# Radio-controlled tracked mulcher for steep ground

**Who needs it, and why**
- A hire firm whose customers clear railway, road and river banks. The operator must stand clear of the slope and of flying wood.
- Users change weekly, and repairs are done on site.

**Work**
- 55 kW engine on the crews' diesel, EU Stage V
- Mulches a strip 1,550 mm wide, with stems to 150 mm
- Works on slopes to 55 degrees, up, down and across
- Bends standing growth over ahead of the cut, with up to 5 kN
- Travels at 7 km/h
- Recovers itself with a 30 kN pull
- Carries other tools to 520 kg; one person changes them without a crane

**Size**
- Fits a trailer bed of 4.2 by 2.0 m
- At most 1.6 m high, to pass under branches
- At most 3.2 t ready to work

**Control and safety**
- Radio control from 100 m
- A stop command or lost signal cuts the tool's drive, travel and engine, and the machine stays put
- Thrown material is held back, as EU machinery rules ask
- The transmitter's case (596 x 140 x 408 mm) rides on the machine

**Surroundings**
- Mud, rain, dust and dry chips
- Wear parts are changed on site with hand tools

**Volume and cost**
- 60 machines a year
- Works cost up to EUR 65,000, with little money for tooling

**Supply**
- Our own fabrication and machine shop with paint line, and the usual outside firms for castings, forgings, mouldings, heat treatment, hydraulics and electronics

The designer's answer:

## What 55 degrees asks of the tracks

At the 3.2 t limit, the weight along the slope is 3,200 x 9.81 x sin 55 = 25.7 kN. Two hub drives of 2.4 kNm on a 175 mm pitch radius give 27.4 kN steadily, and 38.9 kN at their 3.4 kNm peak. Grip is another matter: holding by friction alone needs a coefficient of tan 55 = 1.43. High-grip lugs help, but the steepest work needs a rope too.

Across the slope, the machine tips over its outer rollers, because the rubber beyond them bends. Fixed tracks at the full 2.0 m of the trailer put that edge 878 mm from the middle, so the centre of gravity must lie below 878 / 1.43 = 615 mm. With an engine above the belly that is doubtful. Tracks that slide out 400 mm each put the edge at 1,103 mm and allow 772 mm. They draw in to 1,650 mm for the trailer. I choose sliding tracks.

Up and down, the machine tips over the idler or the last roller, 1,485 mm apart. Even midway between them, the centre of gravity must lie below 743 / 1.43 = 520 mm. That is only the height of the crankshaft, so it is doubtful too.

## Beams that cross the whole hull

A beam that ended at the hull's middle would leave its 400 mm sleeve at full travel. So each 890 mm beam crosses the hull, and left and right beams lie side by side. At full width, the bronze strips at the mouth and the bronze pads at the inner end still bear 311 mm apart, from middle to middle.

With all 27.7 kN of the built machine on one track, the moment is 27.7 x 0.665 = 18.4 kNm. Shared by two 90 x 90 x 10 beams, that is about 140 MPa in S355. One 50/30 cylinder a side pushes with 39 kN and pulls with 25 kN at 200 bar. Dragging half the machine sideways at a friction of 0.8 takes 11 kN.

The welded tubes aren't machined, so shims behind the strips and pads take up their scatter. The track frames work the same way: a shim at each end of every axle fills the gap that welding leaves.

## One engine, three closed circuits

Belts or shafts to a head that lifts and to tracks that slide would be awkward, so the engine drives both through oil. One open circuit with valves would let rotor and tracks rob each other of oil. Three pump sections in line, of 34, 28 and 28 cm3, instead give the rotor and each track a closed circuit, and the tracks steer independently.

The sprocket has 20 teeth at 55 mm pitch, so 125 rpm is 8.25 km/h. At its rated 165 Nm and 2,600 rpm the rotor takes 45 kW. That leaves only 10 kW, which the losses in pump, motor and belts alone can use up, so the rotor reaches this only in short peaks and the machine creeps while it cuts hard.

## A rotor for 150 mm stems

Swinging flails give way on thick stems. Fixed teeth don't: 33 of them, each with two carbide tips, stand on a 220 mm tube with 20 mm wall. A limiter runs ahead of each tooth to limit its bite. The tip circle is 350 mm, and the tips run at 48 m/s.

A motor in line with the rotor would stick out more than 200 mm beside the cut. Instead it lies behind the rotor, within the housing's width, and drives through three V-belts. The belt case reaches only 122 mm beyond the side plate. Pulleys of 160 and 190 mm raise the motor's 167 Nm (30 cm3 at 350 bar) to 198 Nm.

A hydraulic flap closes the front and opens 60 degrees for standing growth. Behind, 27 chains hang at 56 mm pitch to hold back thrown wood. The push bar is a 60 x 60 x 5 tube. With 5 kN in the middle of its 1,556 mm span it sees about 115 MPa.

## Hooking on a 520 kg tool

A bolted flange needs the tool held in line while someone fits bolts. I use two hooks under a 40 mm bar. The tool's weight swings its plate onto two tongues, and a 20 mm pin drops through each.

With its centre 0.8 m ahead of the pivot, the tool needs 520 x 9.81 x 0.8 = 4.1 kNm. Two 63/35 cylinders pull 86 kN together at 200 bar. At their shortest lever, 183 mm with the lift right down, that is 15.8 kNm.

## Keeping oil and fuel where the pipes are

The hydraulic suction stub reaches forward to the middle of the tank's length, where a slope changes the level least. A float switch stops the engine before the stub draws air. The breather holds pressure, because on some slopes it lies under oil. Fuel feed and return both stand in a swirl pot.

## The rope end

A 36 kN hydraulic winch with 15 m of rope sits in a rear cage. The hoop that carries the cage is bolted to the tail, and by two cheeks to the hull's sides, so the side rails can come off for service.

## What 60 a year and the cost aim allow

Moulds and castings of our own would eat the tooling money. Hull, frames, head and hoods are laser-cut, folded and welded, mostly from S355, with wear steel where wood and soil rub hardest. That asks for flat plates, simple folds and room for weld beads. Rollers, axles and bearing housings are turned. The hoops are bent tube, and the perforated meshes are punched.

Only the teeth earn a die: 33 x 60 = 1,980 a year, before spares, forged in 42CrMo4 with a milled seat for the tips. One roller serves all 14 places. Engine, pumps, cylinders, winch, rubber tracks and hub drives are bought.

## Stopping, wiring and hoses

The stop button and the receiver's contacts act on two relays in series. When these open, the pumps centre, springs apply the track brakes, lock valves hold the cylinders and the engine stops. The controller sits in a sealed aluminium box under the front hood, and the transmitter's case rides in a tray before the oil tank. The track hoses run in loops that pay out the 400 mm of slide. The tool's lines part at flat-face couplers.

## Building and servicing it

The hull is welded and painted first, and the widening cylinders and the lift go in while it is empty. The track units then slide in, as yet without their rubber, followed by the fuel tank, power pack, cooler, valves, hoops and hoods. The head is built separately and hung in its hooks.

On site, a tooth is one M12 screw and a counter-cutter two bolts. For belts, the lid and then its frame come off, and the motor slides in to slacken them.

## Check against the brief

- **55 kW, Stage V diesel:** met by the bought engine.
- **1,550 mm strip:** missed by 13 mm. The side plates stand 1,550 mm apart, but the outermost tips reach over only 1,537 mm. Neighbouring teeth leave 14 mm between their tips' paths, where the wood has to break away. The head must grow by 13 mm and the teeth spread with it.
- **150 mm stems:** to be tested.
- **55 degrees:** to be tested. At 3.2 t, the drives' steady 27.4 kN leaves only 1.7 kN for the tracks' rolling resistance, which must be measured; if it is more, stronger drives are needed. The centre of gravity must be measured against 772 mm across and 520 mm up and down, where too high a one calls for longer track units, and the engine supplier must confirm lubrication at that angle. At 772 mm it just tips, so a margin has to be worked out, and beyond the slope on which balance and grip, rope included, are proved, the controller's tilt sensor must stop all travel but the way back. With the tracks in, the edge is only 1,103 - 400 = 703 mm out and the same height tips at 42 degrees, so a switch on each slide must hold the machine to a lower limit until both tracks are fully out, and above that limit they must not draw in.
- **5 kN push:** the tube holds, at 115 MPa against a yield of 355 MPa; brackets and struts are to be tested.
- **7 km/h:** met, 8.25 km/h at the drives' rated speed. The pumps give 28 x 2,750 / (30 x 20) = 128 rpm before leakage, and 7 km/h needs 106.
- **30 kN recovery:** missed. On the drum's first layer of rope, 60 mm from its axis, the winch's steady 1.5 kNm gives 25 kN and its 2 kNm peak 33 kN; on the second layer, 70 mm out, they give 21 and 29 kN. A winch with 30 x 0.07 = 2.1 kNm of steady torque must replace it, which is 35 kN on the first layer, with a relief valve that keeps its peak there under the 39 kN of the 4 t hook. The rope's breaking load is to be checked against that peak, and cage and bolts are to be proof-pulled.
- **520 kg tools:** to be tested. The lift has the torque, 15.8 kNm at its worst position against 4.1 kNm. The hitch is to be proof-loaded, and a one-person change timed.
- **Trailer bed:** met, about 3.80 by 1.75 m on 4.2 by 2.0 m.
- **Height:** met, 1.37 m at the rear hoop against 1.6 m.
- **Mass:** 2,820 kg estimated from catalogue weights of carrier and head, not summed from the parts; to be weighed.
- **100 m radio:** the receiver is rated for 160 m; to be tested on site.
- **Stop and lost signal:** to be tested. On 55 degrees each track brake must hold 25.7 x 0.175 / 2 = 2.25 kNm, which its supplier must confirm.
- **Thrown material:** to be tested.
- **Transmitter's case:** met on gentle ground, missed on steep. It stands loose behind the tray's 40 mm lip, so on steep slopes it must come off or be strapped. The tray must get a strap.
- **Mud, rain and dust:** to be tested. Rollers have cassette seals behind greased labyrinths, and the fan reverses to blow chips off.
- **Hand-tool service:** met for teeth, cutters and belts; to be tried on the rubber tracks, 152 kg each; missed for the depth limiters, which are welded to the rotor. These must be screwed on, with bolts sized for the knocks.
- **Cost:** not costed; parts and hours must be summed against EUR 65,000. Cut and welded plate, a single die, one common roller and bought hydraulics serve it.

Two weak spots are open until the buyer answers. At full width both tracks run outside the cut strip. Only a head 2,450 mm wide would cover them, too wide for the 2.0 m trailer; if the buyer can't accept the uncovered tracks, head and trailer must both grow. The track drives have no encoders, so the operator steers by eye; if that won't do, they must get them.

A third can't stay. The rotor has no brake of its own: after a stop only its oil circuit slows it, and the run-down has to be timed. It needs a spring-applied brake, sized to stop it before anyone can reach the teeth, even if that widens the head.

None of the changes named above is in the model that follows yet, and the release waits for all of them.

design.py (build123d, millimetres) builds the pieces and their assembly, and ends with product, the parts list, where each made piece names the folder of its shop programs. Its other words: bodies: what moves as one, the first standing still; joins: how the copies of a body hold; joints: a tree, each at 0 in the pose drawn; stops: copies that meet at the end of a range; loops: pins that close a linkage; couples: gears, screws, belts and cables; rolls: how it runs on the floor; cables: drawn only; order: each copy with the way it comes from, and how far; show: about six seconds of the product at work; along: threaded on before the wire is fixed; bends: pressed aside as the other moves; yearly: how many are made in a year; spec: the ratings, loads, sizes and flows of such a product; drives: what moves each axis; tools: tool points with their payload. Part 1 of 9:

FILE: design.py
"""Radio-controlled tracked mulcher: a 55 kW carrier with widening rubber tracks and a 1550 mm forestry head.

Millimetres and degrees. +x is the machine's left, it travels toward -y, and its tracks stand on z = 0.
A plate that stands lengthwise is drawn in (y, z); the pieces of a weldment share the origin of their link.
"""

import math
from functools import cache

from build123d import *


def ring_of(count, radius, start=0, centre=(0, 0)):
    return [polar(radius, start + 360 * k / count, centre) for k in range(count)]


def polar(radius, angle, centre=(0, 0)):
    return centre[0] + radius * math.cos(math.radians(angle)), centre[1] + radius * math.sin(math.radians(angle))


def height(line, u):
    """How high a line through corners (u, v) lies at u."""
    a, b = next(((a, b) for a, b in zip(line, line[1:]) if min(a[0], b[0]) <= u <= max(a[0], b[0])), line[-2:])
    return a[1] + (b[1] - a[1]) * (u - a[0]) / (b[0] - a[0])


# ---- Stock and standard parts
T1, T2, T3, T5, T6, T8, T10, T13, T16, T19, T25 = 1.21, 1.9, 3.04, 4.76, 6.35, 7.94, 9.53, 12.7, 15.88, 19.05, 25.4  # sheet and plate
SIDES = (1, -1)  # left, right
PITCH = {3: 0.5, 4: 0.7, 5: 0.8, 6: 1, 8: 1.25, 10: 1.5, 12: 1.75, 16: 2, 20: 2.5}
CLEAR = {3: 3.4, 4: 4.5, 5: 5.5, 6: 6.6, 8: 9, 10: 11, 12: 13.5, 16: 17.5, 20: 22}
FLANGE_HEAD = {5: (8, 5.4, 11.8), 6: (10, 6.6, 14.2), 8: (13, 8.1, 18), 10: (15, 9.2, 22.3), 12: (16, 11.5, 26.6), 16: (21, 14.4, 35), 20: (27, 17.1, 43)}  # DIN 6921: flats, height, flange
FLANGE_NUT = {5: (8, 5, 11.8), 6: (10, 6, 14.2), 8: (13, 8, 17.9), 10: (15, 10, 21.8), 12: (18, 12, 26), 16: (24, 16, 34.5), 20: (30, 20, 42.8)}  # DIN 6923
WELD_NUT, FLOOR_NUT = {8: (14, 6.5), 10: (17, 8), 16: (24, 13)}, (18, 15, 30.5, 3)  # DIN 929: flats, height; DIN 977 M12: flats, height, its flange and that one's thickness
PIN_ENDS = {20: (27, 12), 25: (32, 16), 30: (41, 20)}  # a pin's diameter: its head's flats, its thread
PIN_HEAD, PIN_PLAY, PIN_TAIL = 10, 0.3, 11  # a pin's thread is so much longer than it is thick
PIN_WASHER = {12: (13, 30, 6), 16: (17, 40, 6), 20: (21, 44, 8)}  # DIN 7349: it bridges the thread's relief, so that the whole nut engages

# ---- Track units
TRACK_X, TRACK_W = 625, 400  # from the machine's middle to a track's; width of the rubber
LUG_H, CARCASS, CORD = 38, 24, 10  # the cords lie CORD outside the running face
TREAD_Z = LUG_H + CARCASS
CORES, CORE_HOLE = 80, (34, 34)  # steel cores, and the sprocket hole between two of them
HORN_X, HORN_H = (17, 38), 28  # guide horns
TRACK_POCKET, POCKET_X = (40, 26, 6), 122  # between the cores' wings, in the inner face: wide, long, deep
LUG_ROWS = [(26, 0, 20), (45, 18, 38), (110, 56, 38), (186, 76, 38), (TRACK_W / 2, 78, 4)]  # from the middle, sweep, height
LUG_FOOT, LUG_TOP = 60, 32
LUG_GROOVE, LUG_GROOVES_X = (3, 2.5), [56 + 15 * k for k in range(9)]  # across each lug's top: wide, deep
IDLER_R, ROLLER_R, SPROCKET_R = 165, 75, 165
IDLER, SPROCKET = (35, TREAD_Z + IDLER_R), (1635, 385)
ROLLERS = [(330 + 238 * k, TREAD_Z + ROLLER_R) for k in range(6)]
CARRIER, CARRIER_WINDOW = (1100, 477), (89, 85)  # one more roller carries the top run; half its window in the frame's roof, which leaves room for a bead under each bracket
TRACK_WHEELS = [(*IDLER, IDLER_R), (*ROLLERS[-1], ROLLER_R), (*SPROCKET, SPROCKET_R), (*CARRIER, ROLLER_R)]
SPROCKET_TEETH, SPROCKET_TIP, SPROCKET_BOLTS = 20, 184, ring_of(10, 118)
HUB_D, HUB_FLANGE_D, HUB_END = 204, 264, 120  # hub drive; its cover lies HUB_END outside the track's middle
MOTOR_D, MOTOR_END, MOTOR_BOLTS = 170, -208, ring_of(8, 106, 22.5)
FRAME_HALF = 105
FRAME_IN = FRAME_HALF - T8
FRAME_TOP = [(0, 335), (1385, 485)]
FRAME_NOSE = [(*FRAME_TOP[0], 20), (-50, 305, 20), (-50, 160, 20), (20, 108, 20), (1550, 108, 25)]
OVAL_AT, OVAL, OVAL_SCREWS = (940, 258), (280, 140), 115
LASHING_AT = [(440, 305), (1320, 305)]
LASHING_BOW, LASHING_YOKE, LASHING_LEAN = (74, 72, 24), (30, 30), 16  # the bow: wide and long between its middles, thick; the yoke that holds it: thick, long
WAIST_R, TREAD_FROM, IDLER_HUB_D = 44, 44, 105
WHEEL_BEARING, WHEEL_SEAL = (35, 80, 21), (45, 80, 12)  # ball bearing 6307: one roller bears half the machine on a stump
WHEEL_BORE, WHEEL_STACK, WHEEL_GAP, WHEEL_FLOAT = 79.97, 42, 3, 0.2  # ground to N6; its depth for bearing, seal and labyrinth; to the yoke; end play of an inner ring each way
WHEEL_SLEEVE = WHEEL_BEARING[2] + WHEEL_FLOAT
YOKE_Z, YOKE_BRIDGE, RAIL, RAIL_PLAY = (IDLER[1] - 48, IDLER[1] + 48), 232, 15, 1.5
YOKE_IN = FRAME_IN - T16  # as far apart as the carrier roller's brackets
YOKE_OUT = YOKE_IN + T13  # 3 clear of each plate, since neither weldment is machined
AXLE_SHIM = T2  # at each end of every axle, as drawn
WHEEL_HALF = YOKE_IN - WHEEL_GAP  # the rollers are as wide as the idler, and pass between the yoke's rails
WHEEL_SEAT = WHEEL_HALF - WHEEL_STACK
TENSION_EYE, TENSION_BASE, TENSION_TRAVEL = (285, 275), (890, 275), 90  # back from the tight track; 30 more of the stroke take up its stretch
TENSION_CYLINDER, TENSION_CLOSED, TENSION_FORK = (50, 30, 440, 25, 30, 160, 120), 515, 16  # bore, rod, tube's end, pin, eye width, between the ports, stroke; closed length; half the forks' gap
TENSION_WALL, TENSION_GRIP = 935, 2 * (TENSION_FORK + T13)
BEAM, BEAM_WALL, BEAM_Z, BEAM_LENGTH, SLIDE = 90, 10, 262, 890, 400
SLIDE_PAD, PAD_SHIM, PAD_AT = (44, 5), (25, 35, 1.5), BEAM_LENGTH - 30  # at each beam's inner end: across, thick; its shim ring, picked to suit the sleeve
BEAM_Y = {1: (430, 1170), -1: (570, 1310)}  # left and right beams lie side by side
WIDEN_Y, WIDEN_FOOT, WIDEN_FORK = {1: 770, -1: 990}, 50, 13
WIDEN_CYLINDER = (50, 30, 750, 20, 25, 40, SLIDE)
INNER_X = TRACK_X - FRAME_IN - T19
WIDEN_EYE = INNER_X - WIDEN_FOOT

# ---- Hull and lift
HULL_X = 400
HULL_IN = HULL_X - T8
BELLY = [(290, 175), (1520, 175), (1930, 435)]
SHELF, SHELF_X = [(290, 638), (760, 705), (1640, 705)], (345, 524)  # its underside
SHELF_Z = SHELF[-1][1] + T6
BULKHEAD_Y, TAIL_Y, TAIL_Z = BELLY[0][0], BELLY[-1][0], 560
SLEEVE, SLEEVE_WALL, STRIP_SCREW, STRIP, SHIM_T = 120, 8, 70, (44, 80), 3.42  # the strips line each sleeve's mouth: wide, long; their shims as drawn
SUMP_HATCH, OIL_DRAIN_AT = (-230, 230, 620, 1090), (60, 110)  # the engine's oil leaves through the floor's rear slope
DRAIN_WELL = (56, 44, 39)  # its valve lies in this tube, 8 inside the floor's outer face: across, bore, long
GUARD_BOLTS = [(s * 290, y) for s in SIDES for y in (345, 710, 1075, 1440)]
TANK_X = 300
TANK_IN = TANK_X - T6
TANK_SEAM = (-125, 610)  # top and bottom are butt-welded here, and the tank is leak-tested
TANK_TOP = [(BULKHEAD_Y, 770), (0, 770), (0, 722), (-125, 655), TANK_SEAM]
TANK_BOTTOM = [TANK_SEAM, (-125, 420), (-20, 345), (BULKHEAD_Y, 345)]
FILTER_AT, BREATHER_AT, SUCTION_AT, DRAIN_AT = (0, 150), (170, 210), (-150, 410), (0, 230)
FILTER_BOLTS, FILTER_Z = ring_of(4, 63, 45), TANK_TOP[0][1] + T13
DIPSTICK_AT, LEVEL_SWITCH_AT = (165, 100), (-60, 55)  # the switch stands near the tank's middle, where a slope changes the level least
SUCTION_Y = (75, BULKHEAD_Y + 45)  # the stub's mouth lies half way along the tank, under oil on every slope; its hose's end
HOOD_HINGE, HINGE_ROD_D, HINGE_ARMS_X = (-42, 757), 12, (-222, -108, 108, 222)
APRON, APRON_X = [(-52, 766), (-52, height(TANK_TOP[2:], -52)), (-92, height(TANK_TOP[2:], -92))], 277
ENGINE_FEET, BEARER_Z = [(s * 285, y) for s in SIDES for y in (935, 1490)], 440  # the front pair stands beside the flywheel housing, 135 ahead of the power pack's centre of gravity
GUSSET_OFF = 45  # each bearer's gusset stands clear of the mount's threads
TRAVEL_HOLE, TENSION_HOLE, LIFT_HOLES = (1465, 270), (895, 330), [(s * 346, 455) for s in SIDES]  # hoses leave the hull here
TRAVEL_HOLE_D, HOSE_HOLE_D = 120, 50
COOLER_FEET, SLEEVE_BOLT_X = [(s * 358, 1845) for s in SIDES], 96
HOOP_BOLTS, DECK_BOLTS, COWL_BOLTS = [(436, 788), (436, 832)], [(368, 40), (368, 420)], [(1700, 530), (1880, 530)]
TAIL_BOLTS = [(s * x, 505) for s in SIDES for x in (70, 210, 350)]
CHEEK_BOLTS = [(1745, 440), (1895, 462)]  # they take the winch's moment into the hull's sides
HULL_EYE, HULL_EYE_D = (1595, 625), 45  # the rear lifting eye in each side
SIDE_BOLT = (750, 519)  # in the left side, under the shelf
LATCH_X, LATCH_Y = 508, (735, 905, 1575)
LIFT_PIVOT, LIFT_BASE, LIFT_EYE, LIFT_RANGE = (20, 290), (227, 540), (-335, 425), (-8, 27)  # the pivot
LIFT_X, LIFT_FORK, LIFT_BEAM = 346, 20.5, 60
FLAG_BOLT = (-34, -40)  # from the lift cylinder's rear pin
LIFT_CYLINDER, LIFT_CLOSED = (63, 35, 335, 30, 40, 180, 140), 463  # its two ends are the lift's stops
TOOL_Y, TOOL_Z, TOOL_X = -420, (250, 400), 475  # the tool plate: its face, its lower and upper edge, half its width
LIFT_TUBE_AT = (-80, 285)  # behind the case's tray; plate and beam pass before the case all the way up
CASE_BED, CASE_LIP = 268, -276

# ---- Hitch: the head hangs by its bar in the lift's two hooks and swings onto the tool plate, whose tongues pass through it and are pinned
HITCH, HITCH_D, HITCH_PLAY, HITCH_SWING = (-450, 450), 40, 0.5, 25  # the bar; its play to each prong; degrees that the head swings out to leave the tongues
WEB_X, HOOK_X, EAR_X, EAR_R = 200, 284, 340, 31  # the outer faces of the head's webs, the lift's hooks and the head's ears; the ears' round top
HOOK_PRONG, HOOK_HORN = 30, (-375, 523)  # the horn behind the seat leads the bar in
CAP_X, CAP_BEND, CAP_LINE, CAP_SLOT = 240, 8, [(-562, 437), (-520, 479), (-430, 479), (-402, 451)], (205, 229, -508, -440)  # the headstock's cap; a sling passes through each slot and round the bar
HEAD_PLATE_TOP, HOOK_NOTCH = 405, (222, 315, 330)  # under each hook: from, to, floor
LOCK_X, LOCK_D, LOCK_HEAD, LOCK_TIP = 420, 20, (32, 15), 256  # the lock pins stand upright, under the bar's line
TONGUE_W, TONGUE_Z, TONGUE_NOSE, TONGUE_PLAY = 60, 281, 30, (1.5, 2.5, 3.5)  # its underside; its reach past the pin; beside, below and above it in the head's slot
GUIDES_Z, CLIP_Z, CLIP_WIRE = (264, 309, HEAD_PLATE_TOP - T8), 388, 3.5  # a guide below and above the tongue, and one under the pin's head
CHAIN_EYE, PIN_CHAIN = (13, 7, 5), (4, 22, 16)  # an eye screw's ring: from its seat, radius, wire; a link: wire, pitch, width

# ---- Mulching head
HEAD_IN, HEAD_RIGHT, HEAD_LEFT = 775, 830, 910  # half the working width; the two outermost faces
HEAD_OUT = HEAD_IN + T13
ROTOR, TIP_R = (-770, 218), 175
DRUM_D, DRUM_WALL, DRUM_HALF, DISC_FACE = 220, 20, 770, 745
TOOLS, TOOL_PITCH, TOOL_TURN = 33, 47, 131.6  # on two mirrored helices, which the middle tool balances
TOOTH, TOOTH_DRAFT, TOOTH_R, TIP = (40, 52, 30), 5, 140, (16, 22, 8)  # wide, high, thick; degrees; radius of its bolt; a carbide tip
TIP_EDGE, TOOTH_NOSE = TIP_R - TOOTH_R - 0.2, 5  # the tips stand on the nose's shoulder
STUB_BOLTS, HOUSING_BOLTS, CAP_BOLTS = ring_of(6, 43), ring_of(6, 76), ring_of(6, 53)
WRAP_RING = (DRUM_D - 2 * DRUM_WALL - 6, 115)  # it stands 3 clear of the drum's bore, and 1.5 of the stub's flange
BEARING_AT, BEARING_W, BEARING_RACE, BEARING_FLOAT = 794, 23, 40, 2  # spherical roller bearing 22210: the right one floats so far each way
HOUSING_END, HOUSING_FLANGE, HOUSING_R = BEARING_AT + BEARING_W + BEARING_FLOAT, 10, 61
BELT_ANGLE, BELT_SPAN, CASE_R = 35.5, 319, 120
MOTOR = polar(BELT_SPAN, BELT_ANGLE, ROTOR)
ROTOR_PULLEY, MOTOR_PULLEY, PULLEY_AT, PULLEY_W, PULLEY_HUB = 190, 160, 833, 62, 32
PULLEY_BACK = 5  # the rim overhangs the hub inward, and so runs 9 from the lid's frame: 6 if the bush draws right home
BUSH_LENGTH, BUSH_FLANGE, BUSH_D, BUSH_TAPER, BUSH_SCREWS = 48, (98.4, 13), 71.4, 1 / 16, ring_of(3, 42)  # split taper bush, size SK
STUB_SEAT = (50.02, BEARING_AT - DISC_FACE, BEARING_AT - DISC_FACE + BEARING_W - 1.5)  # ground to m5: diameter, from, to
STUB_SPIGOT = (49.96, -15, 0)  # centres the stub in the drum's end disc, ground true to the seat: diameter, from, to
STUB_TRACK, SPACER_TRACK = (60, 20, STUB_SEAT[1]), (60, 0, PULLEY_AT - BEARING_AT - BEARING_W)  # the rotor's seals run here, hardened and plunge-ground: diameter, from, to
ROTOR_KEY, MOTOR_KEY, KEY_LENGTH = (45, 14, 9, 17, 26.3), (30, 8, 7, 11, 18.3), 40  # DIN 6885 A: shaft, wide, high, from the axis to the floor in shaft and hub
SPACER_BORE = ROTOR_KEY[0] + 0.08  # ground: it centres the seal's track on the shaft
GROOVES, GROOVE_ANGLE, BELT_W, BELT_H, BELT_OVER = (12, 31, 50), 34, 16.3, 13, 3.5  # section XPB, grooves to ISO 4183
MOTOR_FLANGE, PLATE_BOLTS = ring_of(4, 62.5, 45), [(u, v) for u in (-42, 32) for v in (-85, 85)]  # ISO 3019-2 100 B4
BELT_SLACK, BELT_TAKE_UP = 22, 10  # with the lid and its frame off, the motor slides in to change the belts, and out to tighten them
LID_R, POST_R, POST_D = 106, 107, 12
LID_SCREWS = [polar(LID_R, a) for a in (135, 195, 245)] + [(115, -LID_R), polar(LID_R, -80, (BELT_SPAN, 0)), polar(LID_R, 10, (BELT_SPAN, 0)), (290, LID_R), (100, LID_R)]
GREASE_AT = (53, 250)  # the left bearing's nipple, across and along the belt case
FLAP_HINGE, FLAP_OPEN, KNUCKLE_D, KNUCKLE, FLAP_ROD = (-897, 390), 60, 36, 125, 20
KNUCKLES_X = [-745 + 2 * KNUCKLE * k for k in range(6)]  # where each of the flap's knuckles begins
HOUSING = [(-825, 418), (-700, 418), (-585, 335), (-537, 190)]
FLAP_EDGE, FLAP_LIP = (-1070, 280), (-1030, 205)
CUTTERS_X, CUTTER_BOLTS, CUTTER_AT = [250 * k - 625 for k in range(6)], (-75, 75), 26
FLAP_BASE, FLAP_EYE = (-645, 542), (-964, 424)
FLAP_FLAG_BOLT = (-16, -50)  # from the flap cylinder's front pin
FLAP_CYLINDER, FLAP_CLOSED, FLAP_PISTON = (40, 20, 204, 80), 263, (62, 28)  # bore, rod, tube's end, stroke; closed length; the bore's start and the piston's length
FLAP_BODY, FLAP_PORTS, FLAP_NECK = 51, [(36, 40), (70, 52)], 32  # the square barrel; its ports: along, high; from the front pin to the rod's shoulder
CLEVIS_GAP, CLEVIS_R, FLAP_PIN_D = 41, 21, 20
FLAP_GRIP = CLEVIS_GAP + 2 * T8
STAND_BOLTS = [(s * x, y) for s in SIDES for x, y in ((160, -790), (90, -742))]
STAND_HEAD, STAND_FOLD = 24, 80  # their countersunk heads, DIN 7991; the plate's rear edge follows the housing so far down
LEG_FOOT, STRUT_FOOT, STRUT_TOP = (-933, 351), (-740, 449), (-937, 720)
RIB_H, RIB_TAPER = 24, 50  # the ribs stand on edge on legs and struts, and run out at both ends
PUSH_BAR, PUSH_TUBE, PUSH_BOLTS = (-1116, 731), 60, [(-1164, 745), (-1162, 709), (-1069, 754), (-1067, 718)]
SKID = [(-1034, 175), (-1034, 0, 125), (-535, 0, 90), (-535, 110)]
SKID_BOLTS, SKID_STEP = [(-992, 140), (-905, 76), (-680, 76), (-590, 100)], 22  # a second set of holes raises the cut
HEAD_TUBE, HEAD_TUBE_WALL, HEAD_TUBE_UP = 70, 6, 25  # its middle lies so far up the housing's back
CHAIN_ROD, CHAINS, CHAIN_LINKS = (-440, 172), 27, 3  # the rod lies further from the teeth than a chain is long
CHAIN_WIRE, CHAIN_PITCH, CHAIN_WIDTH, CHAIN_ROD_D = 8, 52, 32, 14  # long-link chain DIN 763, 16 wide inside
CHAIN_WEBS, CHAIN_SPACER, CHAIN_LAND = (10, 17), 22, 22  # the gaps between chains, from 0, in which a web bears the rod's spacer
CHAIN_LUGS = [k for k in range(1, CHAINS) if k not in CHAIN_WEBS]  # a lug bears it in each of the others, and the outermost two are welded to the side plates

# ---- Hood and doors: the sizes are those of the sheets' inner faces
HOOD_TOP, HOOD_SLOPE, HOOD_END, HOOD_OPEN = (240, 1084), 11.3, 762, 80  # a point of its top, which rises to the rear
SHOULDER_X, SHOULDER_R, LEAN = 414, 113, 8.5
HOOD_NOSE, HOOD_HEEL_Y = [(-52, 775), (-52, 815, 3), (-20, 862, 3), (230, 1112)], 305
CORNER_FACET, CHEEK = ((341, 94, 937), (0.37, -0.68, 0.64)), [(309, -50, 810), (441, 113, 893), (483, 312, 645)]
HOSE_GAP = [(-70, 786), (280, 850), (470, 850), (470, 600), (-70, 600)]  # in the right side
SCOOP_Y, SCOOP_X, SCOOP_DROP = (280, 490), 513, (205, 290)
STUD_HOLE, MESH_OFF = 7, 1  # the meshes lie on the flanges of their studs
VENT_R, MESH_HOLE, MESH_PITCH = 14, 6, 9.5
TOP_VENTS = [[(45, 35), (150, 32), (215, 8), (270, 5), (270, 228), (160, 235), (115, 188), (45, 182)], [(45, 285), (85, 282), (130, 318), (268, 325), (225, 488), (45, 490)]]
FRONT_VENT = [(108, 260), (190, 230), (194, 197), (148, 106), (96, 110), (49, 58)]  # its left half
CORNER_VENT = [(300, 866), (384, 927), (376, 1009), (354, 1047), (342, 1028)]
LEFT_VENTS = [[(174, 936), (409, 984), (455, 864), (451, 715), (327, 709), (264, 815), (178, 899)], [(507, 1005), (662, 1031), (692, 935), (693, 747), (544, 736), (532, 922)]]
RIGHT_VENTS = [[(240, 912), (440, 955), (432, 995), (238, 955)], [(560, 750), (675, 755), (678, 940), (645, 1042), (500, 1015), (505, 975), (555, 960)]]
MESH_RIMS = {  # each panel's outline, and the studs that hold it
    "top": ([(20, -20), (295, -20), (295, 345), (245, 515), (20, 515)], [(30, 10), (283, -9), (282, 280), (31, 503)]),
    "front": ([(-218, 35), (218, 35), (218, 282), (-218, 282)], [(s * 200, v) for s in SIDES for v in (55, 266)]),
    "corner": ([(284, 850), (330, 850), (404, 920), (392, 1030), (348, 1066), (322, 1030)], [(326, 866), (333, 1028), (393, 923)]),
    "left": ([(164, 946), (680, 1056), (708, 1000), (708, 728), (318, 688), (160, 895)], [(215, 838), (470, 995), (690, 1008), (495, 725)]),
    "right": ([(222, 895), (540, 730), (700, 735), (700, 1066), (222, 972)], [(470, 1000), (330, 885), (530, 765), (684, 1045)]),
}
LEAF_X, LEAF_Z, LEAF_SCREWS_X, HEEL = 232, (779, 811), (129, 204), 36.5  # the heel stops the open hood on the oil tank
LAMP_AT, LAMP = (280, 437), (155, 42, 44)
HANDLE_Z, HANDLE_SPAN, HANDLE_Y = 940, 130, (727, 1244)
DOOR_TOP, DOOR_X, DOOR_OPEN = 1210, 124, 100
DOOR_SIDE = [(868, 722), (1595, 722), (1595, 1085), (1430, 1090), (1200, 1226), (868, 1226)]
DOOR_VENTS_Y, DOOR_VENT, DOOR_VENT_Z, DOOR_HINGES_Y = (1075, 1411), (258, 268), 928, (940, 1150)
LATCH_PIVOT, LATCH_REACH = 10, 82
STAY_BASE, STAY_EYE, STAY_SPACER = (199, 1163), (413, 1106), 3.5  # the pins of the gas spring that holds each door up
HOOD_STAY_BASE, HOOD_STAY_EYE, HOOD_STAY_X = (100, 795), (243, 1052), 294  # the hood's spring holds it open with 47 N m, and its weight keeps it shut
DOOR_GAS, HOOD_GAS = (365, 150, 6, 15, 180), (485, 200, 8, 18, 242)  # the springs as they are sold: length extended, stroke, rod, tube, length of the tube
GAS_EYES = {6: (6.1, 12, 6, 16), 8: (8.1, 16, 10, 20)}  # by the rod: hole, diameter, thickness, middle to shoulder
SHOULDER_SCREWS = {6: (10, 5, 9.5, 10, 4.5), 8: (12, 6, 11, 13, 5.5)}  # ISO 7379: shoulder's length, thread, its length, head, its height

# ---- Hoops, cowl and rails
HOOP_Y, HOOP_TUBE, HOOP_R = 810, (40, 80, 4), 125
HOOP_SHOE = (50, 10)  # wide, and thick in its middle
HOOP_LINE, HOOP_EYE_Z = [(483, SHELF_Z + T19 + HOOP_SHOE[1]), (425, 1230)], 830
SPINE_X, SPINE_W, SPINE_Y, SPINE_SCREWS_Y = DOOR_X - 21.5, 40, (780, 1645), (880, 1045, 1280)
EXHAUST_AT, EXHAUST_D, EXHAUST_Z = (45, 1143), 54, (1150, 1272)
COWL_Y, COWL_TOP, COWL_BOLT_Y = (1645, 1925), DOOR_TOP + T19, 1624
FAN_GUARD = [(1330, 1080), (1535, 1105), (1600, COWL_TOP), (COWL_Y[0], COWL_TOP)]
BEACON_Y = 1662
AERIAL_AT = (0, 925)  # in the open, in the lee of the front hoop
REAR_TUBE, REAR_X, REAR_Z, REAR_R = 60, 475, (475, 1340), 100
RAIL_ENDS, RAIL_TUBE = [(492, HOOP_Y + 15, 1076), (534, TAIL_Y + 30, 1154)], 40
GRILLE_Y, GRILLE_Z, GRILLE_BOLTS = 2012, (565, COWL_TOP - 8), [(1911, z) for z in (600, 890, 1190)]
GRILLE_HOLE, GRILLE_HOLE_D, BAFFLE_HOLE = (-345, 706), 70, (-364, 706)  # for the winch's hoses
GRILLE_FRONT, BAFFLE_GAP = COWL_Y[1] - 28, 6

# ---- Rear cage and winch
CAGE_TUBE, CAGE_X, CAGE_Y, CAGE_Z = 50, 455, (2065, 2400), (515, 745, 965, 1312)
CAGE_PINS = (469, 2015, (600, 1060))  # x, y, and the two heights
WINCH, WINCH_FEET, DRUM = (2250, 650), [(s * 127, v) for s in SIDES for v in (-57, 57)], (110, 170, 222)  # over the rope, over the flanges, long
HAWSE_Z, HOOK_DROP, STOP_BUTTON_AT = 620, 45, (-60, 2122)
ROPE_D, FAIRLEAD_ROLLER, FAIRLEAD_BOLTS = 10, (50, 35, 34), [(s * 127, 0) for s in SIDES]  # a roller: diameter, from the middle, from the back

# ---- Engine, pumps and cooling
CRANK = (880, 520)  # the flywheel housing's face and the crank's height
MOUNT, MOUNT_FLANGE, MOUNT_BOLTS = (92, 50), 4, [(s * 66, 0) for s in SIDES]  # the engine's bell mounts: across, high
SMALL_MOUNT = (40, 40, 8, 23)  # the cooler's rubber mounts: across, high, thread, stud
ENGINE_FOOT, COOLER_LUG, PUMP_EAR = 14, 12.5, 18  # thicknesses under the bolts
BELL_D, BELL_PILOT, BELL_BOLTS, FLYWHEEL_BOLTS = 356, 314.3, ring_of(8, 333.4 / 2, 22.5), ring_of(8, 111.1)  # SAE 5 housing, SAE 7.5 flywheel
FLYWHEEL_FACE, FLYWHEEL_PILOT, COUPLING_T = 30.2, 241.3, 8  # SAE J620 size 7.5: its bolting face below the housing's, and its recess; the coupling's flange
PUMP_SHAFT, PUMP_SPIGOT = 55.6, 12.5  # SAE J744 size C: how far shaft and pilot stand out of the flange
PUMP_PILOT, PUMP_BOLTS, PUMP_SECTION, COLLAR_D = 127, [(s * 57.25, k * 57.25) for s in SIDES for k in SIDES], 150, 136  # SAE C, four bolts
GEAR_PUMP_BOLTS, PUMP_INLET = [(s * 53.2, 0) for s in SIDES], (-128, -40, 330)  # SAE A
TAKE_OFF, GEAR_PUMP_LENGTH, FAN_PUMP_LENGTH = (195, 470, 5), 70, 90  # the engine's side drive, SAE A, turns the fan's own pump
PIPE_BOLTS = [(0, s * 44) for s in SIDES]
COOLER_X, COOLER_Y, FAN_D, FAN_Z, SHROUD_Y = 325, (1790, 1900), 500, 895, 1720
BRIDGE_Y, BRIDGE_BOLTS, FAN_BOLTS = 1680, [(s * 305, v) for s in SIDES for v in (-40, 40)], [(s * 53.2, 0) for s in SIDES]
FAN_FLANGE, FAN_NOSE = 18, 28
HEADER, HEADER_X, HEADER_Z = (160, 110, 97), 210, 1125  # the coolant's expansion tank, on the shroud above the fan
HEADER_BOLTS, HEADER_LUG = [(HEADER_X + s * 98, HEADER_Z + 35) for s in SIDES], 6
HEADER_NECK, NECK_D, NECK_TOP = (HEADER_X, 1685), 40, COWL_TOP + 22  # its cap stands outside the cowl
FUEL_X, FUEL_Y, FUEL_HIGH, FILLER_AT = (114, 390), (345, 840), 300, (150, 383)  # 39 litres; the neck stands beside the air filter's way out
POT, POT_AT = (100, 2, 200), (sum(FUEL_X) / 2, sum(FUEL_Y) / 2)  # swirl pot: across, wall, high
FUEL_PIPES, FUEL_PIPE, PICKUP_GAP = [(POT_AT[0] - s * 16, POT_AT[1]) for s in SIDES], (12, 1.5, 24), 6  # feed and return, both in the pot; tube, wall, bend; above the floor
PICKUP_PATH = [(0, 0, 0), (0, 0, FUEL_HIGH + 20), (0, 60, FUEL_HIGH + 20)]
SENDER_AT, SENDER_LENGTH, SWITCH_LENGTH = (170, POT_AT[1]), 300, 210  # the fuel gauge's probe stands beside the pot; the oil's switch trips before the suction stub draws air
BATTERY, BATTERY_AT, CLAMP_X = (175, 278, 190), (-325, 1070), 102  # case H6 of EN 50342, on the shelf behind the right door
TRAY_BOLTS = [(x, BATTERY_AT[1] + s * 166) for x in (-365, -430) for s in SIDES]

# ---- Valve deck and electrics, in (x, distance up the slope)
DECK_X, DECK_V, DECK_HOLE = 385, (15, 455), (-95, 105, 235, 430)
VALVES_AT, VALVE_SECTIONS, VALVE_FEET = (-245, 333), 4, [(s * 50, k * 108) for s in SIDES for k in SIDES]
MANIFOLD_AT, MANIFOLD, MANIFOLD_FEET = (-190, 140), (280, 130, 100), [(s * 122, k * 48) for s in SIDES for k in SIDES]
ACCUMULATORS, KNOBS = [(-35, 0), (65, 0)], [(-105, -15), (-105, 22)]
COILS = [40 * k - 80 for k in range(5)]  # the manifold's solenoids: two for the float, one for the brakes, two for the winch
CLEANER_AT, CLEANER_FEET, ISOLATOR_AT = (250, 300), [(s * 86, k * 70) for s in SIDES for k in SIDES], (20, 80)
FUSE_AT = (75, 50)
FUSE_SCREWS = [(FUSE_AT[0], FUSE_AT[1] + s * 24) for s in SIDES]
FUEL_FILTER_AT, FUEL_FILTER_FEET = (68, 152), [(s * 48, 0) for s in SIDES]
COUPLER_V, COUPLERS, SMALL_COUPLERS = 62, [(-420, 142), (-420, 54)], [(-472, 116), (-472, 78), (-472, 40)]
STAND_X, STAND_Y, STAND_Z = 125, (505, 735), 890
BOX, BOX_FEET = (300, 230, 105), [(s * 70, k * 84) for s in SIDES for k in SIDES]
BOX_SCREWS, GASKET = [(u, s * 104) for u in (-139, 0, 139) for s in SIDES], 2  # the lid squeezes the gasket by a fifth
SOCKETS_Y, SOCKET_Z, SOCKET, SOCKET_SCREW = (-78, -26, 26, 78), 48, (34, 26), 23
BOARD, BOARD_CORNER, BOARD_AT, BOARD_HOLES = (110, 150, 1.6), 3, -58, [(s * 49, v) for s in SIDES for v in (-69, 0, 69)]
TERMINALS = {"BATTERY": (-46, 55), "STOP A": (-47, -36), "STOP B": (-47, -51), "VALVES": (47, 30), "ENGINE": (47, 13), "LOGIC": (47, -18), "LIGHTS ON": (47, -41), "LIGHTS": (47, -58)}  # their first pins
CONTROLLER_AT, CONTROLLER_FEET = 72, [(s * 38, k * 72) for s in SIDES for k in SIDES]
RECEIVER_AT, RECEIVER_FEET = (620, 835), [(s * 72, 0) for s in SIDES]

# ---- Hose guards and the transmitter's case
GUARD_PATH = [(-432, -15, 702), (-448, -56, 696), (-481, -125, 676), (-514, -239, 634), (-500, -379, 572), (-420, -492, 530), (-262, -565, 528), (-100, -572, 566), (57, -556, 624), (228, -546, 676), (378, -556, 703), (450, -565, 705), (503, -571, 691), (540, -575, 656)]
SMALL_GUARD_PATH = [(322, -556, 640), (346, -576, 595), (335, -597, 550), (299, -614, 521), (246, -632, 508)]
GUARD_NOTCH = (304, -551, 642)
GUARD_D, GUARD_PITCH, SMALL_GUARD_D, GUARD_WALL = 80, 48, 36, 1.5
HOSE_END, FERRULE = (38, 45, 27, 70), (38, 44)  # a motor's hose end: from its seat to the bend, the bend, its turn about the port, from the bend to the ferrule; across, long
ELBOW, FLAP_ELBOW = (50, 20), (78, 31)  # long, high
TRANSMITTER_CASE, CASE_Y, CASE_CORNER_CUT = (596, 140, 360), -203, 24
CASE_RIDGE, CASE_RIDGE_H, CASE_GRIP = (287, 92, 58), (48, 28), (70, 30)  # half its length, wide at its foot and on top; high at the grip and at the ends; half the grip's length, across
CASE_SCOOP, CASE_CATCH, CASE_BAND = (150, 18), (212, 58, 9), 196  # the shoulders' dip beside the grip: half its length, deep; a catch: from the middle, wide, its lower edge; where the ribbed bands begin


# ==== Drawing aids
def outline(*corners):
    """A face in XY through corners (u, v); a third number rounds that corner."""
    points = [Vector(c[0], c[1]) for c in corners]
    if sum(a.cross(b).Z for a, b in zip(points, points[1:] + points[:1])) < 0:
        return outline(*corners[::-1])
    turns = []
    for k, p in enumerate(points):
        r = corners[k][2] if len(corners[k]) > 2 else 0
        back, on = (points[k - 1] - p).normalized(), (points[(k + 1) % len(points)] - p).normalized()
        half = math.acos(max(-1, min(1, back.dot(on)))) / 2
        run = r / math.tan(half) if r else 0
        turns.append((p + back * run, p + (back + on).normalized() * (r / math.sin(half) - r) if r else None, p + on * run))
    edges = []
    for (start, mid, end), following in zip(turns, turns[1:] + turns[:1]):
        if mid is not None:
            edges.append(Edge.make_three_point_arc(start, mid, end))
        if (following[0] - end).length > 1e-6:
            edges.append(Edge.make_line(end, following[0]))
    return Face(Wire(edges))


def oblong(u0, u1, v0, v1, r=0):
    return outline((u0, v0, r), (u1, v0, r), (u1, v1, r), (u0, v1, r))


def disc(d, u=0, v=0):
    return Face(Wire.make_circle(d / 2, Plane((u, v, 0))))


def mirrored(*half):
    """The corners of an outline that is symmetric about u = 0, from those of its right half."""
    return [*half, *((-c[0], *c[1:]) for c in half[::-1] if c[0])]


def folded(line, t, r):
    """The section of a sheet t thick that lies on the left of line, bent to the inside radius r (or a corner's third number)."""
    points = [Vector(c[0], c[1]) for c in line]
    lefts = [Vector(0, 0, 1).cross((b - a).normalized()) for a, b in zip(points, points[1:])]
    near, far = [], []
    for k, p in enumerate(points):
        a, b = lefts[max(k - 1, 0)], lefts[min(k, len(lefts) - 1)]
        q = p + (a + b) * (t / (1 + a.dot(b)))
        inside = line[k][2] if len(line[k]) > 2 else r
        radii = (0, 0) if k in (0, len(lefts)) else (inside + t, inside) if a.cross(b).Z > 0 else (inside, inside + t)
        near.append((p.X, p.Y, radii[0]))
        far.append((q.X, q.Y, radii[1]))
    return outline(*near, *far[::-1])


def wrapped(wheels, grow=0):
    """The runs of a belt round wheels (u, v, r), taken anticlockwise: (start, end, outward angle) from each wheel to the next."""
    runs = []
    for (u0, v0, r0), (u1, v1, r1) in zip(wheels, wheels[1:] + wheels[:1]):
        a = math.atan2(v1 - v0, u1 - u0) - math.acos((r0 - r1) / math.hypot(u1 - u0, v1 - v0))
        out = Vector(math.cos(a), math.sin(a))
        runs.append((Vector(u0, v0) + out * (r0 + grow), Vector(u1, v1) + out * (r1 + grow), a))
    return runs


def belted(wheels, grow=0):
    """The face that a belt round the wheels encloses, grown all round."""
    runs, edges = wrapped(wheels, grow), []
    for (start, end, a), (again, _, b), (u, v, r) in zip(runs, runs[1:] + runs[:1], wheels[1:] + wheels[:1]):
        mid = a + (b - a) % math.tau / 2
        edges += [Edge.make_line(start, end)]
        if r + grow:
            edges += [Edge.make_three_point_arc(end, Vector(u, v) + Vector(math.cos(mid), math.sin(mid)) * (r + grow), again)]
    return Face(Wire(edges))


# ==== Features, each added to the part that is being built
def holes(d, spots, on=Plane.XY, depth=None):
    """Holes at (u, v) of a plane: through everything, or so deep to both sides of it."""
    with Locations(*[on.location * Pos(u, v) for u, v in spots]):
        if depth:
            Cylinder(d / 2, 2 * depth, mode=Mode.SUBTRACT)
        else:
            Hole(d / 2)


def windows(faces, on=Plane.XY, depth=T25 + 1):
    extrude([on * face for face in faces], depth, both=True, mode=Mode.SUBTRACT)


def spun(*profile, mode=Mode.ADD):
    """A profile of (radius, z) revolved about z."""
    revolve(Plane.XZ * outline(*profile), Axis.Z, mode=mode)


def tapped(d, depth, at=(0, 0, 0), way=(0, 0, -1)):
    """A blind thread, and under it the tap drill's hole with its point."""
    core, under = (d - PITCH[d]) / 2, depth + 3 * PITCH[d]
    add(Solid.revolve(Plane.XZ * outline((0, 0), (d / 2, 0), (d / 2, depth), (core, depth), (core, under), (0, under + 0.6 * core)), 360, Axis.Z).moved(aim(at, way)), mode=Mode.SUBTRACT)


def block(x0, x1, y0, y1, z0, z1, edge=0, mode=Mode.ADD):
    box = Solid.make_box(abs(x1 - x0), abs(y1 - y0), abs(z1 - z0), Plane((min(x0, x1), min(y0, y1), min(z0, z1))))
    add(box.chamfer(edge, None, box.edges()) if edge else box, mode=mode)


def boss(at, way, d, length, edge=0, mode=Mode.ADD):
    drum = Solid.make_cylinder(d / 2, length, Plane(at, z_dir=way))
    add(drum.chamfer(edge, None, drum.edges().filter_by(GeomType.CIRCLE)) if edge else drum, mode=mode)


def hexagon(at, way, flats, length, mode=Mode.ADD):
    extrude(Plane(at, z_dir=way) * outline(*ring_of(6, flats / math.sqrt(3))), length, mode=mode)


def box_tube(w, h, wall, start, end):
    """Hollow section along z, its corners rounded to twice the wall."""
    extrude(Pos(0, 0, start) * oblong(-w / 2, w / 2, -h / 2, h / 2, 2 * wall).cut(oblong(wall - w / 2, w / 2 - wall, wall - h / 2, h / 2 - wall, wall)), end - start)


def mitred_tube(size, wall, length, start=0, end=0):
    """Square hollow section along z; each end is sawn at an angle about y, so that it lies further along z on +x."""
    box_tube(size, size, wall, -size, length + size)
    split(bisect_by=Plane((0, 0, 0), z_dir=Z.rotate(Axis.Y, -start)), keep=Keep.TOP)
    split(bisect_by=Plane((0, 0, length), z_dir=Z.rotate(Axis.Y, -end)), keep=Keep.BOTTOM)


def rounded_path(corners, r):
    """A wire through corners in space, bent to the radius r at each."""
    with BuildLine(mode=Mode.PRIVATE) as path:
        FilletPolyline(*corners, radius=r)
    return path.wire()


# ==== Places
X, Y, Z = Vector(1, 0, 0), Vector(0, 1, 0), Vector(0, 0, 1)
HOME = [Location()]


def aim(at, way, x_dir=None):
    """A piece at a point, with its z along way."""
    return Plane(origin=at, x_dir=x_dir, z_dir=way).location


def side(x):
    """A piece drawn in (y, z), its thickness running from x toward the left."""
    return aim((x, 0, 0), X, Y)


def sides(x, t):
    """Two such plates, left and right, with their outer faces x from the middle."""
    return [side(x - t), side(-x)]


def across(y):
    """A piece drawn in (x, z), its thickness running forward from y."""
    return aim((0, y, 0), -Y, X)


def facet(a, b):
    """The plane of a section's flat from a to b, for a section drawn in XY and drawn out along z: u is z, v runs from a, and the normal is on the left."""
    run = (Vector(*b[:2]) - Vector(*a[:2])).normalized()
    return Plane(origin=(*a[:2], 0), x_dir=Z, z_dir=Z.cross(run))


def opposite(plane):
    """The same plane on the machine's other side."""
    return Plane(*[Vector(-v.X, v.Y, v.Z) for v in (plane.origin, plane.x_dir, plane.z_dir)])


def left_and_right(plane, z0, z1):
    """A flat piece that lies from z0 to z1 on a plane of the left side, and the same piece turned over on the right."""
    other = opposite(plane)
    return [plane.location, aim(other.origin + other.z_dir * (z0 + z1), -other.z_dir, other.x_dir)]


def onto(plane, point, way):
    """Where a point, moved along way, meets a plane."""
    return Vector(point) + way * ((plane.origin - Vector(point)).dot(plane.z_dir) / way.dot(plane.z_dir))


def seen(plane, corners, way=X):
    """The (u, v) on a plane of corners given as (y, z) from the side, or with way Y as (x, z) from the front."""
    return [tuple(plane.to_local_coords(onto(plane, (0, a, z) if way == X else (a, 0, z), way)))[:2] for a, z in corners]


def under(place, depth):
    """On the far side of a wall, facing away."""
    return place * aim((0, 0, -depth), -Z, X)


def pairs(x, spots, way=1):
    """Round parts along x at (y, z), left and then right; way 1 turns their z outward."""
    return [aim((s * x, y, z), X * (s * way)) for s in SIDES for y, z in spots]


# ==== Standard parts
@cache
def make_bolt(d, length):
    flats, high, flange = FLANGE_HEAD[d]
    with BuildPart() as bolt:
        spun((0, -length), (0.42 * d, -length), (d / 2, 0.08 * d - length), (d / 2, 0), (flange / 2, 0), (flange / 2, 0.15 * d), (0, 0.45 * d))
        hexagon((0, 0, 0), Z, flats, high)
    return bolt.part


@cache
def make_nut(d):
    flats, high, flange = FLANGE_NUT[d]
    with BuildPart() as nut:
        spun((0, 0), (flange / 2, 0), (flange / 2, 0.15 * d), (0, 0.45 * d))
        hexagon((0, 0, 0), Z, flats, high)
        Hole(d / 2)
    return nut.part


@cache
def make_cap_screw(d, length):
    """ISO 4762."""
    head = {3: 5.5, 4: 7, 5: 8.5, 6: 10, 8: 13, 10: 16, 12: 18, 16: 24}[d] / 2
    with BuildPart() as screw:
        spun((0, -length), (d / 2, -length), (d / 2, 0), (head, 0), (head, 0.9 * d), (head - 0.1 * d, d), (0, d))
        hexagon((0, 0, d), -Z, 0.8 * d, 0.55 * d, Mode.SUBTRACT)
    return screw.part


@cache
def make_button_screw(d, length):
    """ISO 7380."""
    with BuildPart() as screw:
        spun((0, -length), (d / 2, -length), (d / 2, 0), (0.875 * d, 0), (0.875 * d, 0.12 * d), (0.68 * d, 0.38 * d), (0.38 * d, 0.55 * d), (0, 0.55 * d))
        hexagon((0, 0, 0.55 * d), -Z, 0.62 * d, 0.35 * d, Mode.SUBTRACT)
    return screw.part


@cache
def make_sunk_screw(d, length, head_d=None):
    """ISO 10642, unless another head is given."""
    head = (head_d or {6: 13.44, 12: 26.88, 16: 33.6}[d]) / 2
    with BuildPart() as screw:
        spun((0, -length), (d / 2, -length), (d / 2, d / 2 - head), (head, 0), (0, 0))
        hexagon((0, 0, 0), -Z, 0.62 * d, 0.35 * d, Mode.SUBTRACT)
    return screw.part


@cache
def make_ring(bore, outside, width):
    """A washer, a bush or one ring of a ball bearing."""
    with BuildPart() as ring:
        Cylinder(outside / 2, width, align=(Align.CENTER, Align.CENTER, Align.MIN))
        Hole(bore / 2)
    return ring.part


@cache
def make_weld_nut(d):
    flats, high = WELD_NUT[d]
    with BuildPart() as nut:
        hexagon((0, 0, 0), Z, flats, high)
        Hole(d / 2)
    return nut.part

@cache
def make_grommet(hole, t):
    """It lines a hole in a wall from z = 0 to t."""
    r = hole / 2
    with BuildPart() as grommet:
        spun((r - 3, -1), (r - 1.5, -2.5), (r + 4, -2.5), (r + 4, 0), (r, 0), (r, t), (r + 4, t), (r + 4, t + 2.5), (r - 1.5, t + 2.5), (r - 3, t + 1))
    return grommet.part


@cache
def make_lip_seal(bore, outside, width):
    with BuildPart() as seal:
        spun((outside / 2, 0), (outside / 2, width), (bore / 2 + 1, width), (bore / 2, 2), (bore / 2 + 3, 2), (bore / 2 + 3, width - 2), (outside / 2 - 2, width - 2), (outside / 2 - 2, 0))
    return seal.part


@cache
def make_nipple():
    """Takes a grease gun's coupler, DIN 71412."""
    with BuildPart() as nipple:
        spun((0, -5), (3, -5), (3, 0), (2.2, 3), (2.2, 6), (3.25, 8), (2, 10.5), (0, 10.5))
        hexagon((0, 0, 0), Z, 7, 3)
    return nipple.part


def pin(d, grip, thread=None):
    """A pivot pin from hexagon bar that is sold quenched and tempered: the head stands on z = 0, and a thread with its relief follows the shank."""
    flats, m = PIN_ENDS[d]
    r, end, relief = (d - 0.05) / 2, grip + (thread or m + PIN_TAIL), (m - 1.5 * PITCH[m]) / 2
    hexagon((0, 0, 0), Z, flats, PIN_HEAD)
    spun((0, 0), (r, 0), (r, 1 - grip), (r - 1, -grip), (relief, -grip), (relief, -grip - 5), (m / 2, -grip - 5), (m / 2, 1.5 - end), (m / 2 - 1.5, -end), (0, -end))


def cylinder_ports(bore, rod, tube_end, eye_pin, eye_width, span, stroke):
    return [Vector(x, 0, bore / 2 + 13) for x in (tube_end - stroke - 80, tube_end - stroke - 80 + span)]


def cylinder_barrel(bore, rod, tube_end, eye_pin, eye_width, span, stroke):
    """A welded oil cylinder: its rear pin lies along y at the origin, its rod points to +x and its two ports to +z."""
    tube, neck = bore + 10, eye_pin + 12
    boss((neck, 0, 0), X, tube, tube_end - neck, 2)
    cylinder_eye(0, 1, eye_pin, eye_width)
    for at in cylinder_ports(bore, rod, tube_end, eye_pin, eye_width, span, stroke):
        boss(at, -Z, 22, 14)
        boss(at, -Z, 12, 10, mode=Mode.SUBTRACT)
    boss((tube_end - stroke - 85, 0, 0), X, bore, stroke + 45, mode=Mode.SUBTRACT)
    boss((tube_end - 41, 0, 0), X, rod + 0.1, 42, mode=Mode.SUBTRACT)


def cylinder_rod(bore, rod, tube_end, eye_pin, eye_width, span, stroke, closed):
    """Its piston, rod and eye, drawn closed."""
    piston = tube_end - stroke - 85
    boss((piston, 0, 0), X, bore - 0.1, 45)
    boss((piston, 0, 0), X, rod, closed - eye_pin - 12 - piston)
    cylinder_eye(closed, -1, eye_pin, eye_width)


def cylinder_eye(x, way, eye_pin, width):
    boss((x, -width / 2, 0), Y, 2 * eye_pin, width)
    block(x, x + way * (eye_pin + 13), -width / 2, width / 2, -0.7 * eye_pin, 0.7 * eye_pin)
    boss((x, -width / 2, 0), Y, eye_pin + 0.1, width, mode=Mode.SUBTRACT)


def cylinder_place(base, eye, ports, closed=None):
    """Where a barrel lies between two pins; with its closed length, where its rod does."""
    run = Vector(eye) - Vector(base)
    way = run.normalized()
    return aim(Vector(base) + way * (run.length - closed if closed else 0), Vector(ports) - way * way.dot(Vector(ports)), way)


# ==== Track units
def on_track(at):
    """The place on the rubber track's running face, and the outward direction, at that length of cord from the start of the sprocket's wrap."""
    runs, wheels = wrapped(TRACK_WHEELS), TRACK_WHEELS
    for k in (2, 3, 0, 1) * 3:
        (u, v, r), a, (start, end, b) = wheels[k], runs[k - 1][2], runs[k]
        arc = (b - a) % math.tau * (r + CORD)
        if at <= arc:
            out = Vector(math.cos(a + at / (r + CORD)), math.sin(a + at / (r + CORD)))
            return Vector(u, v) + out * r, out
        if at <= arc + (end - start).length:
            return start + (end - start).normalized() * (at - arc), Vector(math.cos(b), math.sin(b))
        at -= arc + (end - start).length


def track_length():
    return belted(TRACK_WHEELS, CORD).outer_wire().length


def sprocket_angle():
    """The first tooth stands in the first hole of the wrap."""
    return math.degrees(wrapped(TRACK_WHEELS)[1][2])


def track_lug(rows):
    """A lug through its sections; where the track bends, its flanks twist in flat facets"""
    flanks = [corners for a, b in zip(rows, rows[1:]) for k in range(4) for corners in ((a[k - 1], a[k], b[k]), (a[k - 1], b[k], b[k - 1]))]
    return Solid(Shell([Face(Wire.make_polygon(corners)) for corners in (rows[0], rows[-1], *flanks)]))


@cache
def make_rubber_track():
    length = track_length()
    pitch = length / CORES

    def point(at, out, x):
        place, normal = on_track(length + at)
        return place + normal * out + Z * x

    def station(at):
        place, normal = on_track(at)
        return Plane(origin=place, x_dir=Z, z_dir=normal)

    with BuildPart() as track:
        extrude(belted(TRACK_WHEELS, CARCASS).cut(belted(TRACK_WHEELS)), TRACK_W / 2, both=True)
        top, (wide, deep), lugs = CARCASS + LUG_H, LUG_GROOVE, []
        groove = Solid.extrude(belted(TRACK_WHEELS, top + 5).cut(belted(TRACK_WHEELS, top - deep)).face().moved(Pos(0, 0, -wide / 2)), Z * wide)
        for k in range(CORES):  # the two rows of curved lugs are staggered by one core
            rows = []
            for x, back, high in LUG_ROWS:
                at, x = (k + 0.5) * pitch - back, (x - 0.5) * (1 if k % 2 else -1)
                crest = LUG_FOOT + (LUG_TOP - LUG_FOOT) * (high + 8) / (LUG_H + 8)
                rows.append([point(at + w / 2, out, x) for w, out in ((-LUG_FOOT, CARCASS - 8), (LUG_FOOT, CARCASS - 8), (crest, CARCASS + high), (-crest, CARCASS + high))])
            lugs.append(track_lug(rows).cut(*[groove.moved(Pos(0, 0, x * (1 if k % 2 else -1))) for x in LUG_GROOVES_X]))
        horn = Solid.extrude(Plane.YZ * outline((-11, 3), (11, 3), (5, -HORN_H), (-5, -HORN_H)), X * (HORN_X[1] - HORN_X[0]))
        add(lugs + [horn.moved(station((k + 0.5) * pitch).location * Pos(x, 0, 0)) for k in range(CORES) for x in (HORN_X[0], -HORN_X[1])])
        with Locations(*[station(k * pitch).location * Pos(0, 0, CARCASS / 2) for k in range(CORES)]):
            Box(CORE_HOLE[0] - 2, CORE_HOLE[1], CARCASS + 4, mode=Mode.SUBTRACT)
        with Locations(*[station(k * pitch).location * Pos(s * POCKET_X, 0, 0) for k in range(CORES) for s in SIDES]):
            Box(*TRACK_POCKET[:2], 2 * TRACK_POCKET[2], mode=Mode.SUBTRACT)
    return track.part


@cache
def make_outer_frame_plate():
    with BuildPart() as plate:
        extrude(outline(*FRAME_NOSE, (1550, 165, 25), (1400, 250, 40), (FRAME_TOP[1][0] + 12, FRAME_TOP[1][1] + 1, 15)), T8)
        windows([Pos(OVAL_AT) * oblong(-90, 90, -50, 50, 50)])  # reaches the tensioner's pin
        holes(CLEAR[16], ROLLERS + LASHING_AT)
        holes(8, [(OVAL_AT[0] + s * OVAL_SCREWS, OVAL_AT[1]) for s in SIDES])
    return plate.part


@cache
def make_inner_frame_plate():
    y, z = SPROCKET
    with BuildPart() as plate:  # the beams stand on it, and its tail carries the hub drive
        extrude(outline(*FRAME_NOSE[:-1], (1560, 108, 40), (y + 190, z - 10, 130), (y + 80, z + 140, 110), (*FRAME_TOP[1], 0)), T19)
        holes(CLEAR[16], ROLLERS + [(y + u, z + v) for u, v in MOTOR_BOLTS])
        holes(MOTOR_D + 0.5, [SPROCKET])
        holes(80, [TENSION_BASE])
    return plate.part


FRAME_ROOF = [(FRAME_TOP[0][0] + 10, FRAME_TOP[0][1] - 7), (FRAME_TOP[1][0], FRAME_TOP[1][1] - 8), (FRAME_TOP[1][0], 250)]


@cache
def make_frame_roof():
    slope = facet(*FRAME_ROOF[:2])
    roller, (wide, long) = slope.to_local_coords(Vector(CARRIER)).Y, CARRIER_WINDOW
    with BuildPart() as roof:
        extrude(folded(FRAME_ROOF[::-1], T6, 10), FRAME_IN, both=True)
        windows([oblong(-20, 20, -30, 280, 10), oblong(-wide, wide, roller - long, roller + long, 5)], slope)  # for the idler and the carrier roller
    return roof.part


@cache
def make_tension_wall():
    with BuildPart() as wall:
        extrude(oblong(-FRAME_IN, FRAME_IN, 220, 400), T19)
        holes(40, [(0, 360)])
    return wall.part


@cache
def make_tension_lug():
    foot = TENSION_WALL - TENSION_BASE[0]
    with BuildPart() as lug:
        extrude(outline((foot, -40), (foot, 40), (-30, 28, 25), (-30, -28, 25)), T13)
        holes(25 + PIN_PLAY, [(0, 0)])
    return lug.part


@cache
def make_yoke_rail():
    with BuildPart() as rail:
        extrude(oblong(-RAIL / 2, RAIL / 2, -RAIL / 2, RAIL / 2), 410)
    return rail.part


@cache
def make_carrier_bracket():
    y, z = CARRIER
    with BuildPart() as bracket:  # it stands on the roof, against the frame's plate
        extrude(outline(*[(u, height(FRAME_ROOF, u)) for u in (y - 110, y + 110)], (y + 25, z + 29, 30), (y - 25, z + 29, 30)), T16)
        holes(CLEAR[16], [CARRIER])
    return bracket.part


@cache
def make_slide_beam():
    with BuildPart() as beam:
        box_tube(BEAM, BEAM, BEAM_WALL, 0, BEAM_LENGTH)
        holes(PAD_SHIM[0], [(0, PAD_AT)], Plane.YZ)
        holes(PAD_SHIM[0], [(0, PAD_AT)], Plane.XZ)
    return beam.part


@cache
def make_slide_pad():
    r, thick, peg = SLIDE_PAD[0] / 2, SLIDE_PAD[1], PAD_SHIM[0] / 2 - 0.1
    with BuildPart() as pad:  # its peg stands in the beam's wall, and the sleeve keeps it there
        spun((0, -11), (peg - 1, -11), (peg, -10), (peg, 0), (r, 0), (r, thick - 2), (r - 4, thick), (0, thick))
    return pad.part


BEAMS = [aim((s * INNER_X, y, BEAM_Z), X * -s, Y) for s in SIDES for y in BEAM_Y[s]]
BEAM_ENDS = [at * Rot(0, 0, a) * aim((BEAM / 2, 0, PAD_AT), X) for at in BEAMS for a in (0, 90, 180, 270)]


@cache
def make_widening_lug():
    foot = WIDEN_FOOT
    with BuildPart() as lug:
        extrude(outline((foot, -40), (foot, 40), (-25, 24, 22), (-25, -24, 22)), T10)
        holes(20 + PIN_PLAY, [(0, 0)])
    return lug.part


@cache
def make_oval_cover():
    with BuildPart() as cover:
        with BuildSketch():
            SlotOverall(*OVAL)
        extrude(amount=T5)
        holes(CLEAR[8], [(s * OVAL_SCREWS, 0) for s in SIDES])
    return cover.part


LASHING_PLANE = Pos(0, 0, 24) * Rot(-LASHING_LEAN, 0, 0)
YOKE_END = Plane(LASHING_PLANE * aim((0, -LASHING_YOKE[1], 0), Y))
